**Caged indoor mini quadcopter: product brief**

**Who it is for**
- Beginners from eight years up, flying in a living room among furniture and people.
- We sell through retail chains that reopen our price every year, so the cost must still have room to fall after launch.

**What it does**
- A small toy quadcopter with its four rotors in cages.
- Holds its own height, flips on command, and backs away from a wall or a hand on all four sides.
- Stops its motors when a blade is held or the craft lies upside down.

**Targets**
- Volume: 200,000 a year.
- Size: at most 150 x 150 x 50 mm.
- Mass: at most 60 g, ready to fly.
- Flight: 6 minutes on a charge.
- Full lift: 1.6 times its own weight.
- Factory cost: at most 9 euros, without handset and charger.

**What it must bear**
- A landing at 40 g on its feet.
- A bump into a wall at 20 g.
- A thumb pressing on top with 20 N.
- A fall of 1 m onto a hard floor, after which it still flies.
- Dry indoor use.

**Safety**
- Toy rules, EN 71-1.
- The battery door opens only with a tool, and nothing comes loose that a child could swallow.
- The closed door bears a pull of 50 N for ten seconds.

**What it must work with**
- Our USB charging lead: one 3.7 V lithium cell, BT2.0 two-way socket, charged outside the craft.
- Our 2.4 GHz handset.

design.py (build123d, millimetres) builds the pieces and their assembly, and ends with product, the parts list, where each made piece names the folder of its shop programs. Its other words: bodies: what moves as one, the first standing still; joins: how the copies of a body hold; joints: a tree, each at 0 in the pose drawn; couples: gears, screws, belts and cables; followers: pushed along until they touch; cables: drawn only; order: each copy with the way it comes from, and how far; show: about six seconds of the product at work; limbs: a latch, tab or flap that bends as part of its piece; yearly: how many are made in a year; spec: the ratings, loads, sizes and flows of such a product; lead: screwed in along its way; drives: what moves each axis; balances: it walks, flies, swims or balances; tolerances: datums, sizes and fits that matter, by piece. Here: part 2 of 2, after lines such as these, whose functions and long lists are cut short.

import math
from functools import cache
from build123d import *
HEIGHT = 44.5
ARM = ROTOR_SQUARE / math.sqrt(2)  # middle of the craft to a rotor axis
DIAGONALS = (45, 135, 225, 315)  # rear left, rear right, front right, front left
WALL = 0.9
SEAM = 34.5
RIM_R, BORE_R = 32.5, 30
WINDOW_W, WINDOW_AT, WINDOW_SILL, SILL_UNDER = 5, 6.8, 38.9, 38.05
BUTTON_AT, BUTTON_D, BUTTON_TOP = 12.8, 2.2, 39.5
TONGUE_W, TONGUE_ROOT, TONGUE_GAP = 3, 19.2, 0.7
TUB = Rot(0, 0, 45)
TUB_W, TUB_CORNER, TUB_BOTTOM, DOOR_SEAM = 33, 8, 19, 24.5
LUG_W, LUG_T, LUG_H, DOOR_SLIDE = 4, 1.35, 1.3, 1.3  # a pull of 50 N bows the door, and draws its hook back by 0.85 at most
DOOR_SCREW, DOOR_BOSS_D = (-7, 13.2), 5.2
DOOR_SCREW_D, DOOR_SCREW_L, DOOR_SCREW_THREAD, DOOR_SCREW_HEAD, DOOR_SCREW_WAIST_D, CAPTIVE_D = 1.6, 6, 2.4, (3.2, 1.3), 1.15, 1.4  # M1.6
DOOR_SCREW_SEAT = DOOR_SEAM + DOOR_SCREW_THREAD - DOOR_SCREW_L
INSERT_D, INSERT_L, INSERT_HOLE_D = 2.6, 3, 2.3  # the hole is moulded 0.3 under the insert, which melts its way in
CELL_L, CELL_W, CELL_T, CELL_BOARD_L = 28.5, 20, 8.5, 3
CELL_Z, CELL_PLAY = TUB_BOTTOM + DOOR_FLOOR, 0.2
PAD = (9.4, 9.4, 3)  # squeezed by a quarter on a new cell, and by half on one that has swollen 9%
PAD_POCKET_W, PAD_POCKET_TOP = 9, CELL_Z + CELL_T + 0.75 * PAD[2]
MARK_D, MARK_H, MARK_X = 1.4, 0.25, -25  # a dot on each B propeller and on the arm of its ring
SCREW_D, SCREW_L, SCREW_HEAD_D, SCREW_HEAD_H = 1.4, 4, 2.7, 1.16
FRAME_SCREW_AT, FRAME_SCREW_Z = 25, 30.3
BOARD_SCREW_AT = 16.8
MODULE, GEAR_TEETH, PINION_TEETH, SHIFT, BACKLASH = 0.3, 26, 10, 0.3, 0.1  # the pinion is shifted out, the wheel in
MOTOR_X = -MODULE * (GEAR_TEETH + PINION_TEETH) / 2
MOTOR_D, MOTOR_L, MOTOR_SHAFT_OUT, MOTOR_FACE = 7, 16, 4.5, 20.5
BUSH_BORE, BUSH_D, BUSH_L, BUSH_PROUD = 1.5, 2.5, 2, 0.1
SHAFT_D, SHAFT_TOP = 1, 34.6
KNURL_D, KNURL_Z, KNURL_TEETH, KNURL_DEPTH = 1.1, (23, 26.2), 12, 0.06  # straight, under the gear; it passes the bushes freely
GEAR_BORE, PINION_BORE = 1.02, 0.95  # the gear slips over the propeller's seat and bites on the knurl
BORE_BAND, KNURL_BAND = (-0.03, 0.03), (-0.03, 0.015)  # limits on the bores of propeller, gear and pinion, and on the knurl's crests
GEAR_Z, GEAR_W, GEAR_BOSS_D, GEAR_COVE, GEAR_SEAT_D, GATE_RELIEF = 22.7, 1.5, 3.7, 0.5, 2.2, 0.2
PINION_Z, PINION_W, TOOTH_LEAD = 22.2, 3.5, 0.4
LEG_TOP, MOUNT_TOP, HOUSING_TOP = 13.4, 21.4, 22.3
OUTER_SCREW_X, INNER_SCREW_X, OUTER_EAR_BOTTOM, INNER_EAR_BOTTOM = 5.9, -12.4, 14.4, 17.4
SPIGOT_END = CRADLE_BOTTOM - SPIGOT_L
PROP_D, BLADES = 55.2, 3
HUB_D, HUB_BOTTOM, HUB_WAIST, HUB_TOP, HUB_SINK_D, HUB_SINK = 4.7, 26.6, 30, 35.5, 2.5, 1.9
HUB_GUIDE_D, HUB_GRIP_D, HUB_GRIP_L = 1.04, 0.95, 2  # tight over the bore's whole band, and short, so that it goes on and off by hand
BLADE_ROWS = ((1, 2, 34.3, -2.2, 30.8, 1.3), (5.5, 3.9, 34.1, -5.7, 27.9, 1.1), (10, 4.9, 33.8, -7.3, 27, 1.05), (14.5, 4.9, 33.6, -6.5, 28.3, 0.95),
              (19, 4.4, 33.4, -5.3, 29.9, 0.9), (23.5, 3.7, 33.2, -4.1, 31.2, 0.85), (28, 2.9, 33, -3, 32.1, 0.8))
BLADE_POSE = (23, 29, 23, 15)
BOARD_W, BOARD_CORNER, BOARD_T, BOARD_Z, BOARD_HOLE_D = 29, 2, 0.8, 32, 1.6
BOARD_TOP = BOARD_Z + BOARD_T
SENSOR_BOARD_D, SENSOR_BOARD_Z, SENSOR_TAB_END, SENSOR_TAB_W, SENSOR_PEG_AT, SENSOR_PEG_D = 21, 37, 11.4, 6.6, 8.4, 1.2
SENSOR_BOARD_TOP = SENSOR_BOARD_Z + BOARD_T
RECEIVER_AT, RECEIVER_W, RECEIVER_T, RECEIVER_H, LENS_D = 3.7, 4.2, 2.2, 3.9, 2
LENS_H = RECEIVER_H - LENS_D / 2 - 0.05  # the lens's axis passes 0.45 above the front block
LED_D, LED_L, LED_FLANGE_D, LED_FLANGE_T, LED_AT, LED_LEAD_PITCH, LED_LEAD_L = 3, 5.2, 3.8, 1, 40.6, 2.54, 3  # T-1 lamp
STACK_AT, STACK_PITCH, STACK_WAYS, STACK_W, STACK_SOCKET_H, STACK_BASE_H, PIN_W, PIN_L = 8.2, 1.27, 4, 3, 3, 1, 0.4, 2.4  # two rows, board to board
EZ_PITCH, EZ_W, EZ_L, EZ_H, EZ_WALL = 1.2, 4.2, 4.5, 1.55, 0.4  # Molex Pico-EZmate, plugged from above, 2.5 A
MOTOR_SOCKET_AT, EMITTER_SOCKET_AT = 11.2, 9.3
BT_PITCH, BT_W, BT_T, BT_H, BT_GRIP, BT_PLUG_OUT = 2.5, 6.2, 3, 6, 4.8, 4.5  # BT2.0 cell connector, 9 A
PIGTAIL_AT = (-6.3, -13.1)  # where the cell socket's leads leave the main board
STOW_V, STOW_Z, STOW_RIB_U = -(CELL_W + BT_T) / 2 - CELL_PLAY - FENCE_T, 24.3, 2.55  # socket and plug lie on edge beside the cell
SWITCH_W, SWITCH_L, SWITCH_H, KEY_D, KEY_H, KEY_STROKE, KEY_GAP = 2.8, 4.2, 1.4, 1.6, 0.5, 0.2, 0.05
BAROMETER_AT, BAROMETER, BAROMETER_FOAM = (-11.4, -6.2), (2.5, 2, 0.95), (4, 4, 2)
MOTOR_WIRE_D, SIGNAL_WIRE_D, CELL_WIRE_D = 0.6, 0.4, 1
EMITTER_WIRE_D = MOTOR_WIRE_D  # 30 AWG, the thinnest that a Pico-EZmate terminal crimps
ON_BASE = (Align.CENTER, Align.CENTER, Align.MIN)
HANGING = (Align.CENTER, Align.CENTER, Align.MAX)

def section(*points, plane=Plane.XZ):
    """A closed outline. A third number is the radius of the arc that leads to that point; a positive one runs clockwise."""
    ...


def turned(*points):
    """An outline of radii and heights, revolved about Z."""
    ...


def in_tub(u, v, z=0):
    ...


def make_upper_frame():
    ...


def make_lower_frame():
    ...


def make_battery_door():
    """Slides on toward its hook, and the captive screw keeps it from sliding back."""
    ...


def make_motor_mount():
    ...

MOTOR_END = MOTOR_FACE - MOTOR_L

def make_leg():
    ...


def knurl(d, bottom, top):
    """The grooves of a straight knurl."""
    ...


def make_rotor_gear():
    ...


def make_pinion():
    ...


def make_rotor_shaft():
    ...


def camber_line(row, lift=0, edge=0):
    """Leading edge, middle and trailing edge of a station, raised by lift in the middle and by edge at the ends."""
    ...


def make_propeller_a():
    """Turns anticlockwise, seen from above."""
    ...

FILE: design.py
@cache
def make_propeller_b():
    """The other hand, which turns clockwise and has a dot under each blade. With four of one hand the craft would spin about itself."""
    row = BLADE_ROWS[3]
    lead, (y, z), trail = camber_line(row)
    pitch = math.degrees(math.atan2(lead[1] - trail[1], lead[0] - trail[0]))
    with BuildPart() as propeller:
        add(mirror(make_propeller_a(), Plane.XZ, mode=Mode.PRIVATE))
        with Locations([Rot(0, 0, 360 * k / BLADES) * Pos(row[0], -y, z) * Rot(180 - pitch, 0, 0) for k in range(BLADES)]):
            Cone(MARK_D / 2 + 0.5, MARK_D / 2 - 0.1, row[5] / 2 + MARK_H, align=ON_BASE)
    return propeller.part


# ---------------------------------------------------------------- Boards and foam
def make_main_board():
    with BuildPart() as board:
        with BuildSketch():
            RectangleRounded(BOARD_W, BOARD_W, BOARD_CORNER)
            with PolarLocations(BOARD_SCREW_AT, 2, 45):
                Circle(BOARD_HOLE_D / 2, mode=Mode.SUBTRACT)
        extrude(amount=BOARD_T)
    return board.part


def make_sensor_board():
    with BuildPart() as board:
        with BuildSketch() as outline:
            Circle(SENSOR_BOARD_D / 2)
            Rectangle(SENSOR_TAB_END, SENSOR_TAB_W, align=(Align.MAX, Align.CENTER))
            fillet(outline.vertices().filter_by_position(Axis.X, -SENSOR_TAB_END, 0), 0.6)
            Circle(BOARD_HOLE_D / 2, mode=Mode.SUBTRACT)
            with Locations((SENSOR_PEG_AT, 0)):
                Circle(SENSOR_PEG_D / 2 + 0.05, mode=Mode.SUBTRACT)
        extrude(amount=BOARD_T)
    return board.part


def foam(length, width, thickness):
    with BuildPart() as pad:
        with BuildSketch():
            RectangleRounded(length, width, 0.5)
        extrude(amount=thickness)
    return pad.part


def make_cell_pad():
    return foam(*PAD)


def make_barometer_foam():
    return foam(*BAROMETER_FOAM)


# ---------------------------------------------------------------- Bought parts
def make_motor():
    with BuildPart() as can:
        Cylinder(MOTOR_D / 2, MOTOR_L, align=HANGING)
        fillet(can.edges().group_by(Axis.Z)[-1], 0.4)
        Cylinder(1.25, 0.5, align=ON_BASE)  # front bearing
        with Locations((0, 0, -MOTOR_L)):
            Cylinder(MOTOR_D / 2 - 0.5, 0.8, mode=Mode.SUBTRACT)  # brush cap, inside the rim
        with Locations((0, 0, 0.5)):
            Hole(SHAFT_D / 2 + 0.03, MOTOR_L - 1.5)
    return can.part


def make_motor_shaft():
    with BuildPart() as shaft:
        with Locations((0, 0, MOTOR_SHAFT_OUT)):
            Cylinder(SHAFT_D / 2, MOTOR_SHAFT_OUT + MOTOR_L - 3, align=HANGING)
        chamfer(shaft.edges().group_by(Axis.Z)[-1], 0.1)
        add(knurl(SHAFT_D, PINION_Z - MOTOR_FACE, MOTOR_SHAFT_OUT), mode=Mode.SUBTRACT)
    return shaft.part


def make_bush():
    with BuildPart() as bush:
        Cylinder(BUSH_D / 2, BUSH_L, align=ON_BASE)
        Hole(BUSH_BORE / 2)
        chamfer(bush.edges().filter_by(GeomType.CIRCLE), 0.1)
    return bush.part


def make_screw():
    r, head = SCREW_D / 2, SCREW_HEAD_D / 2
    with BuildPart() as screw:
        add(turned((0, -SCREW_L), (0.15, -SCREW_L), (r, -SCREW_L + 0.8 * SCREW_D), (r, 0), (head, 0), (head, 0.6), (head - 0.45, SCREW_HEAD_H, -0.6), (0, SCREW_HEAD_H)))
        with Locations((0, 0, SCREW_HEAD_H)):
            for turn in (0, 90):
                Box(1.4, 0.3, 0.6, rotation=(0, 0, turn), align=HANGING, mode=Mode.SUBTRACT)
    return screw.part


def make_door_screw():
    """Captive: its thread is wound through the door's lip once. The waist then floats 2.5 there, more than the thread goes into the insert."""
    r, waist, (head_d, head_h) = DOOR_SCREW_D / 2, DOOR_SCREW_WAIST_D / 2, DOOR_SCREW_HEAD
    tip, neck = -DOOR_SCREW_L, DOOR_SCREW_THREAD - DOOR_SCREW_L
    with BuildPart() as screw:
        add(turned((0, tip), (r - 0.2, tip), (r, tip + 0.2), (r, neck), (waist, neck + 0.2), (waist, 0), (head_d / 2, 0), (head_d / 2, 0.6), (1, head_h, -0.8), (0, head_h)))
        with Locations((0, 0, head_h)):
            for turn in (0, 90):
                Box(1.6, 0.35, 0.7, rotation=(0, 0, turn), align=HANGING, mode=Mode.SUBTRACT)
    return screw.part


def make_insert():
    with BuildPart() as insert:
        Cylinder(INSERT_D / 2, INSERT_L, align=HANGING)
        Hole(DOOR_SCREW_D / 2)
    return insert.part


def make_cell():
    with BuildPart() as cell:
        with Locations((-CELL_BOARD_L / 2, 0)):
            Box(CELL_L - CELL_BOARD_L, CELL_W, CELL_T, align=ON_BASE)
        fillet(cell.edges().filter_by(Axis.X), 1.5)
        fillet(cell.faces().sort_by(Axis.X)[0].edges(), 0.8)
    return cell.part


def make_cell_protection():
    with BuildPart() as board:
        with Locations(((CELL_L - CELL_BOARD_L) / 2, 0, 0.5)):
            Box(CELL_BOARD_L, CELL_W - 3, CELL_T - 1, align=ON_BASE)
        fillet(board.faces().sort_by(Axis.X)[-1].edges(), 0.5)
    return board.part


def make_emitter():
    """Shines along +Z; the flange stands on z = 0."""
    r = LED_D / 2
    with BuildPart() as lamp:
        add(turned((0, 0), (LED_FLANGE_D / 2, 0), (LED_FLANGE_D / 2, LED_FLANGE_T), (r, LED_FLANGE_T), (r, LED_L - r), (0, LED_L, -r)))
        with GridLocations(0, LED_LEAD_PITCH, 1, 2):
            Box(0.4, 0.4, LED_LEAD_L, align=HANGING)
    return lamp.part


def make_receiver():
    """Looks along +X."""
    with BuildPart() as receiver:
        Box(RECEIVER_T, RECEIVER_W, RECEIVER_H, align=ON_BASE)
        chamfer(receiver.edges().filter_by(Axis.X).group_by(Axis.Z)[-1], 0.8)
        with BuildSketch():
            RectangleRounded(RECEIVER_T, RECEIVER_W, 0.4)
        extrude(amount=RECEIVER_H, mode=Mode.INTERSECT)
        with Locations((RECEIVER_T / 2, 0, LENS_H)):
            Sphere(LENS_D / 2)
    return receiver.part


def stack_pins():
    return GridLocations(STACK_PITCH, STACK_PITCH, 2, STACK_WAYS)


def make_stack_socket():
    """Each mouth is a funnel, which finds its pin as the frames close."""
    with BuildPart() as socket:
        Box(STACK_W, STACK_WAYS * STACK_PITCH + 0.4, STACK_SOCKET_H, align=ON_BASE)
        with Locations((0, 0, STACK_SOCKET_H)), stack_pins():
            Box(PIN_W - 0.04, PIN_W - 0.04, PIN_L + 0.2, align=HANGING, mode=Mode.SUBTRACT)
            Cone(0.1, 0.55, 0.5, align=HANGING, mode=Mode.SUBTRACT)
    return socket.part


def make_stack_header():
    """Hangs from z = 0."""
    with BuildPart() as header:
        with stack_pins():
            Box(PIN_W, PIN_W, STACK_BASE_H + PIN_L, align=HANGING)
        chamfer(header.edges().group_by(Axis.Z)[0], 0.12)
        Box(STACK_W, STACK_WAYS * STACK_PITCH, STACK_BASE_H, align=HANGING)
    return header.part


def ez_outline(grow):
    """The plug's plan; the cut corner keys it."""
    x0, x1, y = EZ_WALL - EZ_L - grow, grow - EZ_WALL, EZ_W / 2 - EZ_WALL + grow
    return section((x0, -y), (x1, -y), (x1, y), (x0 + 0.6, y), (x0, y - 0.6), plane=Plane.XY.offset(EZ_WALL))


def make_motor_socket():
    """The leads leave through the notch on x = 0."""
    with BuildPart() as socket:
        Box(EZ_L, EZ_W, EZ_H, align=(Align.MAX, Align.CENTER, Align.MIN))
        extrude(ez_outline(0), EZ_H, dir=(0, 0, 1), mode=Mode.SUBTRACT)
        with Locations((0, 0, EZ_WALL)):
            Box(2 * EZ_WALL, 2.1, EZ_H, align=(Align.MAX, Align.CENTER, Align.MIN), mode=Mode.SUBTRACT)
    return socket.part


def make_motor_plug():
    with BuildPart() as plug:
        extrude(ez_outline(0.02), EZ_H + 0.1 - EZ_WALL, dir=(0, 0, 1))
    return plug.part


def make_emitter_socket():
    return make_motor_socket()


def make_emitter_plug():
    return make_motor_plug()


def make_cell_socket():
    """BT2.0 on a pigtail, whose leads enter at z = 0; the slot in its wall takes the plug's key."""
    with BuildPart() as socket:
        Box(BT_W, BT_T, BT_H, align=HANGING)
        with Locations((0, 0, -BT_H)):
            Box(BT_W - 1.04, BT_T - 1.04, BT_GRIP, align=ON_BASE, mode=Mode.SUBTRACT)
        with Locations((0, -BT_T / 2, -BT_H)):
            Box(1.1, 1.2, BT_GRIP - 1, align=ON_BASE, mode=Mode.SUBTRACT)
    return socket.part


def make_cell_plug():
    with BuildPart() as plug:
        with Locations((0, 0, -BT_H + BT_GRIP)):
            Box(BT_W - 1, BT_T - 1, BT_GRIP + BT_PLUG_OUT, align=HANGING)
        with Locations((0, -BT_T / 2 + 0.4, -BT_H - BT_PLUG_OUT)):
            Box(1, 0.7, BT_GRIP + BT_PLUG_OUT - 1.2, align=ON_BASE)  # key
        with Locations((0, 0, -BT_H - BT_PLUG_OUT)):
            Box(BT_W - 0.1, BT_T - 0.1, BT_PLUG_OUT, align=ON_BASE)  # grip
    return plug.part


def make_barometer():
    with BuildPart() as sensor:
        Box(*BAROMETER, align=ON_BASE)
        with Locations((0.7, 0, BAROMETER[2])):
            Hole(0.15, 0.3)  # pressure port
    return sensor.part


def make_power_switch():
    with BuildPart() as switch:
        Box(SWITCH_L, SWITCH_W, SWITCH_H, align=ON_BASE)
        with Locations((0, 0, SWITCH_H)):
            Hole(KEY_D / 2 + 0.03, 0.8 + KEY_STROKE)
    return switch.part


def make_power_switch_key():
    with BuildPart() as key:
        with Locations((0, 0, SWITCH_H + KEY_H)):
            Cylinder(KEY_D / 2, KEY_H + 0.8, align=HANGING)
    return key.part


# ---------------------------------------------------------------- Places
RINGS = [Rot(0, 0, d) * Pos(ARM, 0) for d in DIAGONALS]
AXES = [Rot(0, 0, a) for a in (0, 90, 180, 270)]
UPWARD = Rot(180, 0, 0)  # a screw driven from below
PROPELLERS = [ring * Rot(0, 0, pose - d) for ring, pose, d in zip(RINGS, BLADE_POSE, DIAGONALS)]
MOTORS = [ring * Pos(MOTOR_X, 0, MOTOR_FACE) for ring in RINGS]
MOTOR_SOCKETS = [Rot(0, 0, d) * Pos(MOTOR_SOCKET_AT, 0, BOARD_TOP) for d in DIAGONALS]
EMITTER_SOCKETS = [Rot(0, 0, d) * Pos(EMITTER_SOCKET_AT, 0, SENSOR_BOARD_Z) * UPWARD for d in DIAGONALS]
CELL_SOCKET = in_tub(BT_H / 2, STOW_V, STOW_Z) * Rot(0, 90, 0)
CELL = in_tub(0, 0, CELL_Z) * Rot(0, 0, 180)
SWITCH = Pos(0, BUTTON_AT, BOARD_TOP)

if __name__ == "__main__":
    upper_frame, lower_frame, door = make_upper_frame(), make_lower_frame(), make_battery_door()
    mount, leg, gear, pinion, shaft = make_motor_mount(), make_leg(), make_rotor_gear(), make_pinion(), make_rotor_shaft()
    propeller_a, propeller_b = make_propeller_a(), make_propeller_b()
    motor, motor_shaft, bush, screw = make_motor(), make_motor_shaft(), make_bush(), make_screw()
    emitter, receiver, motor_socket, motor_plug = make_emitter(), make_receiver(), make_motor_socket(), make_motor_plug()
    emitter_socket, emitter_plug = make_emitter_socket(), make_emitter_plug()
    assembly = Compound(children=[
        Location() * lower_frame,  # Lower frame-1
        Location() * upper_frame,  # Upper frame-1
        TUB * door,  # Battery door-1
        *[ring * mount for ring in RINGS],  # Motor mount
        *[ring * leg for ring in RINGS],  # Leg
        *[place * motor for place in MOTORS[1::2]],  # Motor A
        *[place * motor_shaft for place in MOTORS[1::2]],  # Motor shaft A
        *[place * motor for place in MOTORS[::2]],  # Motor B
        *[place * motor_shaft for place in MOTORS[::2]],  # Motor shaft B
        *[ring * Pos(MOTOR_X, 0) * pinion for ring in RINGS],  # Pinion
        *[ring * Pos(0, 0, z) * bush for z in (HOUSING_TOP + BUSH_PROUD - BUSH_L, LEG_TOP - BUSH_PROUD) for ring in RINGS],  # Bush
        *[ring * shaft for ring in RINGS],  # Rotor shaft
        *[ring * gear for ring in RINGS],  # Rotor gear
        *[place * propeller_a for place in PROPELLERS[1::2]],  # Propeller A
        *[place * propeller_b for place in PROPELLERS[::2]],  # Propeller B
        in_tub(0, 0, BOARD_Z) * make_main_board(),  # Main board-1
        in_tub(*BAROMETER_AT, BOARD_TOP) * make_barometer(),  # Barometer-1
        in_tub(*BAROMETER_AT, BOARD_TOP + BAROMETER[2]) * make_barometer_foam(),  # Barometer foam-1
        SWITCH * make_power_switch(),  # Power switch-1
        SWITCH * make_power_switch_key(),  # Power switch key-1
        *[place * motor_socket for place in MOTOR_SOCKETS],  # Motor socket
        *[place * motor_plug for place in MOTOR_SOCKETS],  # Motor plug
        Pos(-STACK_AT, 0, BOARD_TOP) * make_stack_socket(),  # Stack socket-1
        CELL_SOCKET * make_cell_socket(),  # Cell socket-1
        CELL_SOCKET * make_cell_plug(),  # Cell plug-1
        Pos(0, 0, SENSOR_BOARD_Z) * make_sensor_board(),  # Sensor board-1
        Pos(-STACK_AT, 0, SENSOR_BOARD_Z) * make_stack_header(),  # Stack header-1
        *[place * emitter_socket for place in EMITTER_SOCKETS],  # Emitter socket
        *[place * emitter_plug for place in EMITTER_SOCKETS],  # Emitter plug
        *[axis * Pos(RECEIVER_AT, 0, SENSOR_BOARD_TOP) * receiver for axis in AXES],  # Infrared receiver
        *[axis * Pos(LED_AT, 0, SEAM) * Rot(0, 90, 0) * emitter for axis in AXES],  # Infrared emitter
        CELL * make_cell(),  # Cell-1
        CELL * make_cell_protection(),  # Cell protection-1
        in_tub(0, 0, PAD_POCKET_TOP - PAD[2]) * make_cell_pad(),  # Cell pad-1
        *[ring * Pos(OUTER_SCREW_X, 0, SPIGOT_END - WALL) * UPWARD * screw for ring in RINGS],  # Screw
        *[ring * Pos(INNER_SCREW_X, 0, MOUNT_TOP + WALL) * screw for ring in RINGS],  # Screw
        *[axis * Pos(FRAME_SCREW_AT, 0, FRAME_SCREW_Z) * UPWARD * screw for axis in AXES],  # Screw
        *[axis * Pos(BOARD_SCREW_AT, 0, BOARD_TOP) * screw for axis in AXES[1::2]],  # Screw
        Pos(0, 0, SENSOR_BOARD_Z) * UPWARD * screw,  # Screw-15
        in_tub(*DOOR_SCREW, DOOR_SEAM) * UPWARD * make_insert(),  # Insert-1
        in_tub(*DOOR_SCREW, DOOR_SCREW_SEAT) * UPWARD * make_door_screw(),  # Door screw-1
    ])

# ---------------------------------------------------------------- Product
BLACK, GREEN = "#2c2c2c plastic", "#96d61e plastic"
# The motors have the fast winding, which reaches full thrust on a loaded cell (one of 60,000 rpm would lift only 1.35 times the weight).
# They are ordered with a knurled shaft and crimped leads, plus (red or white) on pin 1, in two hands, as seen on the shaft's end. The gears reverse them:
# the clockwise motor A drives the anticlockwise propeller A, and the anticlockwise motor B the clockwise propeller B, in the rings with a dot.
MOTOR_UNIT = "coreless motor 7 x 16, shaft 1 knurled, 3.7 V, 1.5 A, 75000 rpm"
MOTOR_A, MOTOR_B = f"{MOTOR_UNIT}, clockwise (CW), red and blue leads", f"{MOTOR_UNIT}, anticlockwise (CCW), white and black leads"
# The pouch is made to order, as no stock size of this capacity fits the tub; its board cuts off at a short, at 2.8 V and at 4.25 V.
CELL_UNIT = "lithium polymer pouch cell 852028, 3.7 V, 380 mAh, 25 C, with protection board and thermistor"
SWITCH_UNIT = "tactile switch 4.2 x 2.8 x 1.9, surface mount, 3 N"
made = lambda folder, material, finish: {"folder": folder, "material": material, "finish": finish}
bought = lambda name, material, finish, grams: {"bought": name, "material": material, "finish": finish, "grams": grams}

ROTORS = ("rear left", "rear right", "front right", "front left")
HANDS = (-1, 1, -1, 1)  # anticlockwise from above is positive
PROPELLER_COPIES = ("Propeller B-1", "Propeller A-1", "Propeller B-2", "Propeller A-2")
MOTOR_COPIES = tuple(name.replace("Propeller", "Motor") for name in PROPELLER_COPIES)
ARMATURE_COPIES = tuple(name.replace("Propeller", "Motor shaft") for name in PROPELLER_COPIES)
RATIO = GEAR_TEETH / PINION_TEETH
UP, DOWN = [0, 0, 1], [0, 0, -1]
spot = lambda place, *p: [round(v, 3) for v in (place * Pos(*p)).position]
outward = lambda d, length=1: [length * math.cos(math.radians(d)), length * math.sin(math.radians(d)), 0]
copies = lambda name, *numbers: [f"{name}-{n}" for n in numbers or (1, 2, 3, 4)]
limits = lambda d, z, band: {"features": [{"at": [0, 0, z], "d": d, "size": list(band)}]}
put = lambda names, way=None, travel=None: {"put": names, **({"from": way, "travel": travel} if way else {})}


def lead(d, colour, place, *corners):
    """A wire through corners (x, y, z, and a bend radius if it isn't the least), each rounded by an arc."""
    points = [(place * Pos(*c[:3])).position for c in corners]
    ways = [(b - a).normalized() for a, b in zip(points, points[1:])]
    marks = [(points[0], ways[0])]
    for corner, point, a, b in zip(corners[1:], points[1:], ways, ways[1:]):
        radius, half = corner[3] if len(corner) > 3 else 3.1 * d, math.radians(a.get_angle(b)) / 2
        middle = point + (b - a).normalized() * radius * (1 / math.cos(half) - 1)
        marks += [(point - a * radius * math.tan(half), a), (middle, (a + b).normalized()), (point + b * radius * math.tan(half), b)]
    marks.append((points[-1], ways[-1]))
    marks = [m for m, before in zip(marks, [None, *marks]) if not before or (m[0] - before[0]).length > 0.15]
    return {"d": d, "finish": f"{colour} plastic", "through": [["frame", [round(v, 3) for v in p], [round(v, 4) for v in w]] for p, w in marks]}


PLUG_Z = BOARD_TOP + 1.5
RISER_X, AERIAL_PAD = BOARD_W / 2 + 0.5 - ARM, (17, 0)
motor_lead = lambda ring, y, colour: lead(MOTOR_WIRE_D, colour, ring, (-5.6, y, MOTOR_END + 0.4), (-5.6, y, 2.85), (-9.45, y, 2.85), (-9.45, y, 13.25), (-15.2, y, 18.55), (-15.35, y, 22.45, 3.6),
                                          (RISER_X, y, 25.72), (RISER_X, y, PLUG_Z + 0.2), (MOTOR_SOCKET_AT - EZ_WALL - ARM, math.copysign(EZ_PITCH / 2, y), BOARD_TOP + 1))


def emitter_lead(axis, side, colour):
    """From the plug on the next diagonal, along the deck's arm and past its screw boss, to one leg of the lamp."""
    from_plug = lambda out: spot(EMITTER_SOCKETS[0], out, -side * EZ_PITCH / 2, 1)
    leg = side * LED_LEAD_PITCH / 2
    return lead(EMITTER_WIRE_D, colour, axis, from_plug(-EZ_WALL), from_plug(2 + 0.6 * side), (20.5, side * 2.9, 35.4, 2.5), (25, side * 2.2, 35.2, 5), (29.5, leg, 35, 5), (35, leg, SEAM, 5), (LED_AT - LED_LEAD_L, leg, SEAM))


def pigtail(outer, colour):
    """From the main board, over the stowed socket and round into its back: 37 mm, so that the socket lifts 25 mm clear of the bay."""
    u, v, pin = PIGTAIL_AT[0] + (outer - 0.5) * BT_PITCH, -CELL_W / 2 - 0.75, STOW_Z + (0.5 - outer) * BT_PITCH
    r, middle, turn = 3.1 + 1.03 * outer, 24.85, 9.4
    return lead(CELL_WIRE_D, colour, TUB, (u, PIGTAIL_AT[1], BOARD_Z + 0.1), (u, PIGTAIL_AT[1] + 0.1, middle + r), (3.5, STOW_V + 0.2, middle + r), (7.5, v, middle + r), (turn + r, v, middle + r, r - 0.01),
                (turn + r, v, middle - r, r - 0.01), (turn - 2.2, v, middle - r), (BT_H / 2 + 2.3 - 0.9 * outer, STOW_V, pin), (BT_H / 2, STOW_V, pin))


def cell_lead(pin, colour):
    """From the plug round the cell's corner to its protection board."""
    z, u = STOW_Z + pin * BT_PITCH / 2, (CELL_BOARD_L - CELL_L) / 2
    return lead(CELL_WIRE_D, colour, TUB, (-BT_H / 2 - BT_PLUG_OUT, STOW_V, z), (u, STOW_V, z), (u, 1.5 - CELL_W / 2, z))


def drive_steps(n):
    """One geared drive, built aside. The gear is free to turn as the motor goes in, and the chamfered teeth find their mesh."""
    return [{"group": f"motor {n}", "steps": [put([MOTOR_COPIES[n - 1], ARMATURE_COPIES[n - 1]]), put([f"Pinion-{n}"], UP, 6)]},
            {"group": f"drive {n}", "steps": [put([f"Motor mount-{n}"]), put([f"Bush-{n}"], UP, 4), put([f"Bush-{n + 4}"], DOWN, 4), put([f"Rotor shaft-{n}"], DOWN, 24),
                                              put([f"Rotor gear-{n}"], UP, 14), put([f"@motor {n}"], DOWN, 14), put([f"Leg-{n}"], DOWN, 18)]}]


product = {
    "name": "X26 caged mini quadcopter with infrared obstacle avoidance",
    "yearly": 200000,
    "pieces": {
        "Lower frame": made("lower_frame", "PP", BLACK),
        "Upper frame": made("upper_frame", "PP", BLACK),
        "Battery door": made("battery_door", "PP", BLACK),
        "Motor mount": made("motor_mount", "PA6", BLACK),
        "Leg": made("leg", "PP", BLACK),
        "Propeller A": made("propeller_a", "PP", GREEN),
        "Propeller B": made("propeller_b", "PP", GREEN),
        "Rotor gear": made("rotor_gear", "acetal (POM)", "#8e8e8e plastic"),
        "Pinion": made("pinion", "PA6", "#4a4a4a plastic"),
        "Rotor shaft": made("rotor_shaft", "stainless steel 420", "steel"),
        "Main board": made("main_board", "FR4", "green"),
        "Sensor board": made("sensor_board", "FR4", "black"),
        "Cell pad": made("cell_pad", "foam", "black foam"),
        "Barometer foam": made("barometer_foam", "foam", "black foam"),
        "Motor A": bought(MOTOR_A, "steel, nickel plated", "nickel", 2.5),
        "Motor shaft A": bought(MOTOR_A, "stainless steel", "steel", 0.15),
        "Motor B": bought(MOTOR_B, "steel, nickel plated", "nickel", 2.5),
        "Motor shaft B": bought(MOTOR_B, "stainless steel", "steel", 0.15),
        "Bush": bought("oiled sintered bronze bush 1.5 x 2.5 x 2", "sintered bronze", "bronze", 0.04),
        "Cell": bought(CELL_UNIT, "foil pouch, lithium polymer", "silver foil", 9.5),
        "Cell protection": bought(CELL_UNIT, "circuit board under polyimide tape", "yellow tape", 0.5),
        "Infrared emitter": bought("infrared LED 3 mm, 940 nm, 1.3 V, 50 mA, 0.07 W, made up with sleeved joints and crimped leads", "epoxy", "#14141c plastic", 0.1),
        "Infrared receiver": bought("infrared receiver module 38 kHz, 3 V, side-looking, surface mount, 3.9 high", "epoxy", "#101010 plastic", 0.05),
        "Barometer": bought("barometric pressure sensor BMP280, LGA 2.5 x 2 x 0.95", "steel lid on laminate", "steel", 0.01),
        "Power switch": bought(SWITCH_UNIT, "PA6, steel", "steel", 0.04),
        "Power switch key": bought(SWITCH_UNIT, "PA6", "black plastic", 0.01),
        "Motor socket": bought("Molex Pico-EZmate socket 78171-0002, 2-way, 2.5 A", "PA6, brass", "ivory plastic", 0.04),
        "Motor plug": bought("Molex Pico-EZmate plug 78172-0002, 2-way, keyed", "PA6, brass", "black plastic", 0.03),
        "Emitter socket": bought("Molex Pico-EZmate socket 78171-0002, 2-way, 2.5 A", "PA6, brass", "ivory plastic", 0.04),
        "Emitter plug": bought("Molex Pico-EZmate plug 78172-0002, 2-way, keyed", "PA6, brass", "black plastic", 0.03),
        "Stack socket": bought("pin socket 2 x 4, pitch 1.27, 3 high, surface mount", "PA6, brass", "black plastic", 0.08),
        "Stack header": bought("pin header 2 x 4, pitch 1.27, surface mount", "PA6, brass", "black plastic", 0.06),
        "Cell socket": bought("BT2.0 socket, 2-way, 9 A, solid 1 mm pins, on a 24 AWG pigtail", "PA6, brass", "ivory plastic", 0.12),
        "Cell plug": bought("BT2.0 plug, 2-way, 9 A, keyed", "PA6, brass", "white plastic", 0.1),
        "Screw": {"bought": "TAPPING 1.4x4", "finish": "blackened steel"},
        "Insert": {"bought": "INSERT M1.6x3", "finish": "brass"},
        "Door screw": {**bought("captive pan head screw M1.6 x 6, waisted, with locking patch", "steel", "blackened steel", 0.14),
                       "threads": [{"male": True, "d": DOOR_SCREW_D, "pitch": 0.35, "from": [0, 0, DOOR_SCREW_THREAD - DOOR_SCREW_L], "to": [0, 0, -DOOR_SCREW_L]}]},
    },
    "bodies": {
        "frame": ["Lower frame-1"],
        **{f"{name} rotor": [f"Rotor shaft-{n}", f"Rotor gear-{n}", propeller] for n, (name, propeller) in enumerate(zip(ROTORS, PROPELLER_COPIES), 1)},
        **{f"{name} armature": [armature, f"Pinion-{n}"] for n, (name, armature) in enumerate(zip(ROTORS, ARMATURE_COPIES), 1)},
        "switch key": ["Power switch key-1"],
    },
    "joins": [
        ["Upper frame-1", "Lower frame-1", "press"],  # eight pegs locate the rims; four screws hold the frames together
        ["Upper frame-1", "Lower frame-1", "snap"],  # eight clips keep the rims shut
        ["Insert-1", "Lower frame-1", "press"],  # pressed in hot; the melt fills its knurls
        *[join for n, (propeller, motor_copy, armature) in enumerate(zip(PROPELLER_COPIES, MOTOR_COPIES, ARMATURE_COPIES), 1) for join in (
            [f"Bush-{n}", f"Motor mount-{n}", "press"], [f"Bush-{n + 4}", f"Motor mount-{n}", "press"], [motor_copy, f"Motor mount-{n}", "press"],
            [f"Leg-{n}", f"Motor mount-{n}", "snap"], [f"Pinion-{n}", armature, "press"], [f"Rotor gear-{n}", f"Rotor shaft-{n}", "press"],
            [propeller, f"Rotor shaft-{n}", "press"], [f"Motor socket-{n}", "Main board-1", "solder"], [f"Motor plug-{n}", f"Motor socket-{n}", "press"],
            [f"Infrared receiver-{n}", "Sensor board-1", "solder"], [f"Emitter socket-{n}", "Sensor board-1", "solder"], [f"Emitter plug-{n}", f"Emitter socket-{n}", "press"])],
        *[[part, "Main board-1", "solder"] for part in ("Stack socket-1", "Power switch-1", "Barometer-1")],
        ["Stack header-1", "Sensor board-1", "solder"],
        # All plugs hold by their sprung contacts and detents, and pull out by hand
        ["Stack header-1", "Stack socket-1", "press"],
        ["Cell plug-1", "Cell socket-1", "press"],
        ["Barometer foam-1", "Barometer-1", "glue"],  # by a strip of adhesive beside the pressure port, which stays open
        ["Cell pad-1", "Lower frame-1", "press"],  # wedged in its pocket
    ],
    # These press fits alone carry the torque and the lift
    "tolerances": {
        **{f"Propeller {hand}": limits(HUB_GRIP_D, HUB_TOP - HUB_SINK - HUB_GRIP_L / 2, BORE_BAND) for hand in "AB"},
        "Rotor gear": limits(GEAR_BORE, GEAR_Z + GEAR_W, BORE_BAND),
        "Pinion": limits(PINION_BORE, PINION_Z + PINION_W / 2, BORE_BAND),
        "Rotor shaft": limits(KNURL_D, sum(KNURL_Z) / 2, KNURL_BAND),
    },
    "joints": [
        *[{"name": name, "type": "hinge", "on": "frame", "moves": f"{name} rotor", "at": spot(ring, 0, 0, HOUSING_TOP), "axis": UP} for name, ring in zip(ROTORS, RINGS)],
        *[{"name": f"{name} motor", "type": "hinge", "on": "frame", "moves": f"{name} armature", "at": spot(place, 0, 0, 0), "axis": UP} for name, place in zip(ROTORS, MOTORS)],
        {"name": "power switch", "type": "slide", "on": "frame", "moves": "switch key", "at": spot(SWITCH, 0, 0, SWITCH_H), "axis": DOWN, "range": [0, KEY_STROKE]},
    ],
    "couples": [{"follows": f"{name} motor", "drive": name, "ratio": -RATIO, "between": [f"Pinion-{n}", f"Rotor gear-{n}"]} for n, name in enumerate(ROTORS, 1)],
    # Motor 0.47 N mm per A, 0.64 ohm and 0.07 A idle; 88% through the gears; 0.135 ohm in its leads, plug, fuse and transistor; 0.1 ohm in cell and pigtail. In its cage a rotor gives
    #   0.125 N (hover) at 11,900 rpm and 0.95 N mm: 0.95 A at 2.3 V on the board
    #   0.196 N (1.6 times) at 14,900 rpm and 1.48 N mm: 1.45 A at 3.03 V, for which all four need a cell of 3.61 V; one run down to 3.5 V still gives 1.5 times
    "drives": [{"joint": name, "by": [motor_copy, armature], "rated": 0.001, "peak": 0.00148, "speed": 14900 * 6} for name, motor_copy, armature in zip(ROTORS, MOTOR_COPIES, ARMATURE_COPIES)],
    # The tongue is softer than the switch (under 0.5 N against 3), so a tight stack lifts it and can't hold the switch shut
    "limbs": [{"name": "power button", "of": "Upper frame-1", "box": [[-TONGUE_W / 2 - 0.02, BUTTON_AT - TONGUE_W / 2 - 0.02, SEAM], [TONGUE_W / 2 + 0.02, TONGUE_ROOT, BUTTON_TOP + 0.5]],
               "at": [0, TONGUE_ROOT, SILL_UNDER], "axis": [1, 0, 0], "range": [0, round(math.degrees((KEY_GAP + KEY_STROKE) / (TONGUE_ROOT - BUTTON_AT)), 1)]}],
    "followers": [{"joint": "power switch", "between": ["Power switch key-1", "power button"], "toward": -1}],
    "balances": True,

    # Supply rails
    #   VBAT  3.7 V from the cell through the BT2.0 plug (9 A) and its pigtail: 2.5 to 3.8 A in hover (6 minutes and more), 5.8 A at full power (the cell gives 9.5 A)
    #   +3V0  3.0 V, 150 mA at most, from regulator U5 (300 mA): processor U1, radio U2, inertial sensor U3, barometer U4, lamps and the sensor board, which all work down to 2.5 V
    # Motors 1 to 4: VBAT through resettable fuses F1 to F4 (hold 1.5 A, trip 3 A) to the motor, back through low-side transistors Q1 to Q4 (5 A) with flyback diodes;
    #   two 30 AWG leads to sockets J1 to J4 (2.5 A), plus on pin 1 in all four; motor B in J1 and J3, motor A in J2 and J4
    # Emitters: +3V0, 17 mA each (25 mA in front, where the block shades a quarter of the receiver's view), pulsed at 38 kHz by Q1 of the sensor board;
    #   two 30 AWG leads each, inside the deck's arms, to keyed sockets under that board
    # Receivers: +3V0, one processor input each; the sensor board's header meets socket J6 as the frames close, so no wire joins them
    # Power button: starts U5, which the processor then holds on; a second press drops it, and the gate pull-downs stop all four motors
    # Stops: the processor cuts the motors when U3 shows the craft upside down, or when a struck rotor's stall current (4.2 A) dips VBAT; on a low cell it lands.
    #   If it misses a stall, or a transistor shorts, that motor's fuse trips
    # Aerial: a quarter-wave wire of 30 mm in the left arm. There are no brakes or encoders.
    "cables": [
        *[motor_lead(ring, y, colour) for ring, hand in zip(RINGS, HANDS) for y, colour in zip((-0.33, 0.33), ("red", "blue") if hand > 0 else ("white", "black"))],
        *[emitter_lead(axis, side, colour) for axis in AXES for side, colour in ((1, "red"), (-1, "black"))],
        pigtail(1, "red"), pigtail(0, "black"),
        cell_lead(-1, "red"), cell_lead(1, "black"),
        lead(SIGNAL_WIRE_D, "white", AXES[0], (*AERIAL_PAD, BOARD_TOP), (*AERIAL_PAD, 34.1), (17.5, -3.6, 34.1), (20.8, -3.2, 33.6), (21.3, 2.4, 33), (24.5, 2.5, 32.6, 2), (29.5, 1.3, 32.4, 3), (38.5, 0, 32.4)),
    ],
    "order": [
        *[step for n in (1, 2, 3, 4) for step in drive_steps(n)],
        {"group": "controller", "steps": [put(["Main board-1"]), put([*copies("Motor socket"), "Stack socket-1", "Barometer-1"], UP, 5), put(["Power switch-1", "Power switch key-1"], UP, 5),
                                          put(["Barometer foam-1"], UP, 5)]},
        {"group": "sensor", "steps": [put(["Sensor board-1"]), put(copies("Infrared receiver"), UP, 5), put([*copies("Emitter socket"), "Stack header-1"], DOWN, 5)]},
        # The top is built on its back, and stays so in its fixture while the lower frame is turned over onto it
        {"group": "top", "steps": [put(["Upper frame-1"]), put(["@sensor"], DOWN, 12), put(["Screw-15"], DOWN, 10), put(copies("Infrared emitter"), DOWN, 8), put(copies("Emitter plug"), DOWN, 8)]},
        # The socket hangs on the main board's pigtail and passes through the shelf with it; it is plugged outside the bay, and then stowed
        {"group": "connector", "steps": [put(["Cell socket-1"]), put(["Cell plug-1"], outward(DIAGONALS[2]), 8)]},
        put(["Lower frame-1"]),
        put(["Insert-1"], DOWN, 8),
        put(["Cell pad-1"], DOWN, 14),
        *[put([f"@drive {n}"], DOWN, 20) for n in (1, 2, 3, 4)],
        put(copies("Screw", 1, 2, 3, 4), DOWN, 20),
        put(copies("Screw", 5, 6, 7, 8), UP, 16),
        put(["@controller"], UP, 12),
        put(copies("Screw", 13, 14), UP, 8),
        put(copies("Motor plug"), UP, 10),
        put(list(PROPELLER_COPIES), UP, 12),
        put(["@top"], UP, 12),
        put(copies("Screw", 9, 10, 11, 12), DOWN, 32),
        put(["Cell-1", "Cell protection-1"], DOWN, 32),
        put(["@connector"], DOWN, 32),
        {"put": ["Battery door-1"], "path": [outward(DIAGONALS[1], DOOR_SLIDE), [0, 0, -28]]},
        {**put(["Door screw-1"], DOWN, 28), "lead": 0.35, "at": spot(TUB, *DOOR_SCREW, DOOR_SEAM)},  # after its first fitting it stays in the door
    ],
    "show": [
        {"move": {"power button": 2.2}, "seconds": 0.4},
        {"move": {"power button": 0}, "seconds": 0.3},
        {"light": True, "seconds": 0.5},
        {"move": {name: 540 * hand for name, hand in zip(ROTORS, HANDS)}, "seconds": 1.5, "steady": True},
        {"move": {name: 3600 * hand for name, hand in zip(ROTORS, HANDS)}, "seconds": 3.5, "steady": True},
    ],
    "spec": {"size": [131, 131, HEIGHT], "grams": 51, "volts": 3.7, "watts": 11, "run_hours": 0.1,
             # Full lift, a landing at 40 g, a bump into a wall at 20 g, and a thumb on the turret
             "loads": [{"on": "Propeller A-1", "newtons": 0.2, "way": UP, "at": spot(RINGS[1], 0, 0, HUB_WAIST)},
                       {"on": "Leg-1", "newtons": 5, "way": UP, "at": spot(RINGS[0], MOTOR_X, 0, 0)},
                       {"on": "Lower frame-1", "newtons": 10, "way": outward(DIAGONALS[0], -1), "at": spot(RINGS[0], RIM_R - 0.1, 0, SEAM - 1)},
                       {"on": "Upper frame-1", "newtons": 20, "way": DOWN, "at": [0, 0, HEIGHT]},
                       {"on": "Battery door-1", "newtons": 50, "way": DOWN, "at": [0, 0, TUB_BOTTOM]}]},
}
